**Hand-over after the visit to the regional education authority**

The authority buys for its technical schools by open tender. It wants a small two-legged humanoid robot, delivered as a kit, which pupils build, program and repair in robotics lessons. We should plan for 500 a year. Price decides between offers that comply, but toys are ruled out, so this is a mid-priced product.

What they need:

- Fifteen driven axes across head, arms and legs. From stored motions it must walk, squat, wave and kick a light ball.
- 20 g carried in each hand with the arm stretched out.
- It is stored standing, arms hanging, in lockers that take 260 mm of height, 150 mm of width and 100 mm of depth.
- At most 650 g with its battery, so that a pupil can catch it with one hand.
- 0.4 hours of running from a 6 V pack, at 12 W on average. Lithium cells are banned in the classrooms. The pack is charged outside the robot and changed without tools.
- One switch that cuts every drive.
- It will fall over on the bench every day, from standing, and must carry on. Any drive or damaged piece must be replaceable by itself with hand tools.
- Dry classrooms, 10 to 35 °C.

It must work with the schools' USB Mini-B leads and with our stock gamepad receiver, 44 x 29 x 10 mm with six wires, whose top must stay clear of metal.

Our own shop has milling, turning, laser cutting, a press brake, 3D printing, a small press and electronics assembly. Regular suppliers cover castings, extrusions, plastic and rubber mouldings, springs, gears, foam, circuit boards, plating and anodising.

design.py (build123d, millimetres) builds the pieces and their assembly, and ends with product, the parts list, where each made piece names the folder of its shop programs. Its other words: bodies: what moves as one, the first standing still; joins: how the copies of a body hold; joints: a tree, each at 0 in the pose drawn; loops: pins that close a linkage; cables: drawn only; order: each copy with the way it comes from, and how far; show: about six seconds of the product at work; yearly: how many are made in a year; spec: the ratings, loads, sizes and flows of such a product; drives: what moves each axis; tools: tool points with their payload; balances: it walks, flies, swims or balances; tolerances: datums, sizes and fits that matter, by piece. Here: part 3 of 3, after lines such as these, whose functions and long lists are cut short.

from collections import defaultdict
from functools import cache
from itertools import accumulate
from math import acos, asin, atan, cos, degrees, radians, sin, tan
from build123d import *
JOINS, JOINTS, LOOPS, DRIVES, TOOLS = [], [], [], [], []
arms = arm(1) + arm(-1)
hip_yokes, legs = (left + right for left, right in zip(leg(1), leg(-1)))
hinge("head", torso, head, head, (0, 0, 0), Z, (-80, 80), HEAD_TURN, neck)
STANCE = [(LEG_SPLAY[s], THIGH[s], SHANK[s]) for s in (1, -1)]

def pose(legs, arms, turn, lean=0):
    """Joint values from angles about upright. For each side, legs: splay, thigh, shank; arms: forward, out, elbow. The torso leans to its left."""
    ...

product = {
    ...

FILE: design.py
    "show": [
        {"move": pose(STANCE, [(0, 65, 35), (30, 65, 35)], 0), "seconds": 0.3},
        {"move": pose([(42, -7, -12), (8, 57, 57)], [(0, 65, 35), (0, 75, 20)], 0, -9), "seconds": 0.45},
        {"move": pose([(18, 33, 33), (-6, 41, 41)], [(0, 35, 30), (0, 60, 30)], 0, -9), "seconds": 0.7},
        {"move": pose([(14, 49, 38), (-6, 35, 35)], [(-20, 30, 30), (20, 60, 30)], -15, -9), "seconds": 0.35},
        {"move": pose([(13, 37, 9), (-6, 31, 42)], [(-40, 30, 30), (40, 60, 30)], -15, -9), "seconds": 0.4},
        {"move": pose([(-6, 42, 32), (13, 8, 36)], [(0, 60, 30), (0, 30, 30)], 15, 9), "seconds": 0.6},
        {"move": pose([(-6, 36, 36), (14, 31, 54)], [(-20, 60, 30), (20, 30, 30)], 15, 9), "seconds": 0.35},
        {"move": pose([(-6, 38, 34), (15, 70, 7)], [(50, 60, 30), (-50, 30, 30)], 0, 9), "seconds": 0.4},
        {"move": pose([(-6, 36, 36), (13, 24, 24)], [(0, 60, 30), (0, 30, 30)], 0, 9), "seconds": 0.45},
        {"move": pose([(4, 33, 33), (4, 33, 33)], [(0, 40, 30), (0, 135, -55)], -55), "seconds": 0.6},
        {"move": pose([(4, 33, 33), (4, 33, 33)], [(0, 40, 30), (0, 125, 30)], -55), "seconds": 0.35},
        {"move": pose([(4, 33, 33), (4, 33, 33)], [(0, 135, -55), (0, 135, -55)], 45), "seconds": 0.5},
        {"move": pose(STANCE, [(0, 65, 35), (30, 65, 35)], 0), "seconds": 0.8},
        {"move": {drive["joint"]: 0 for drive in DRIVES}, "seconds": 0.3},
    ],
    "spec": {"grams": 575, "volts": 6, "watts": 12, "run_hours": 0.4},  # 80 % of the pack's 1 Ah, at the 2 A of walking
}
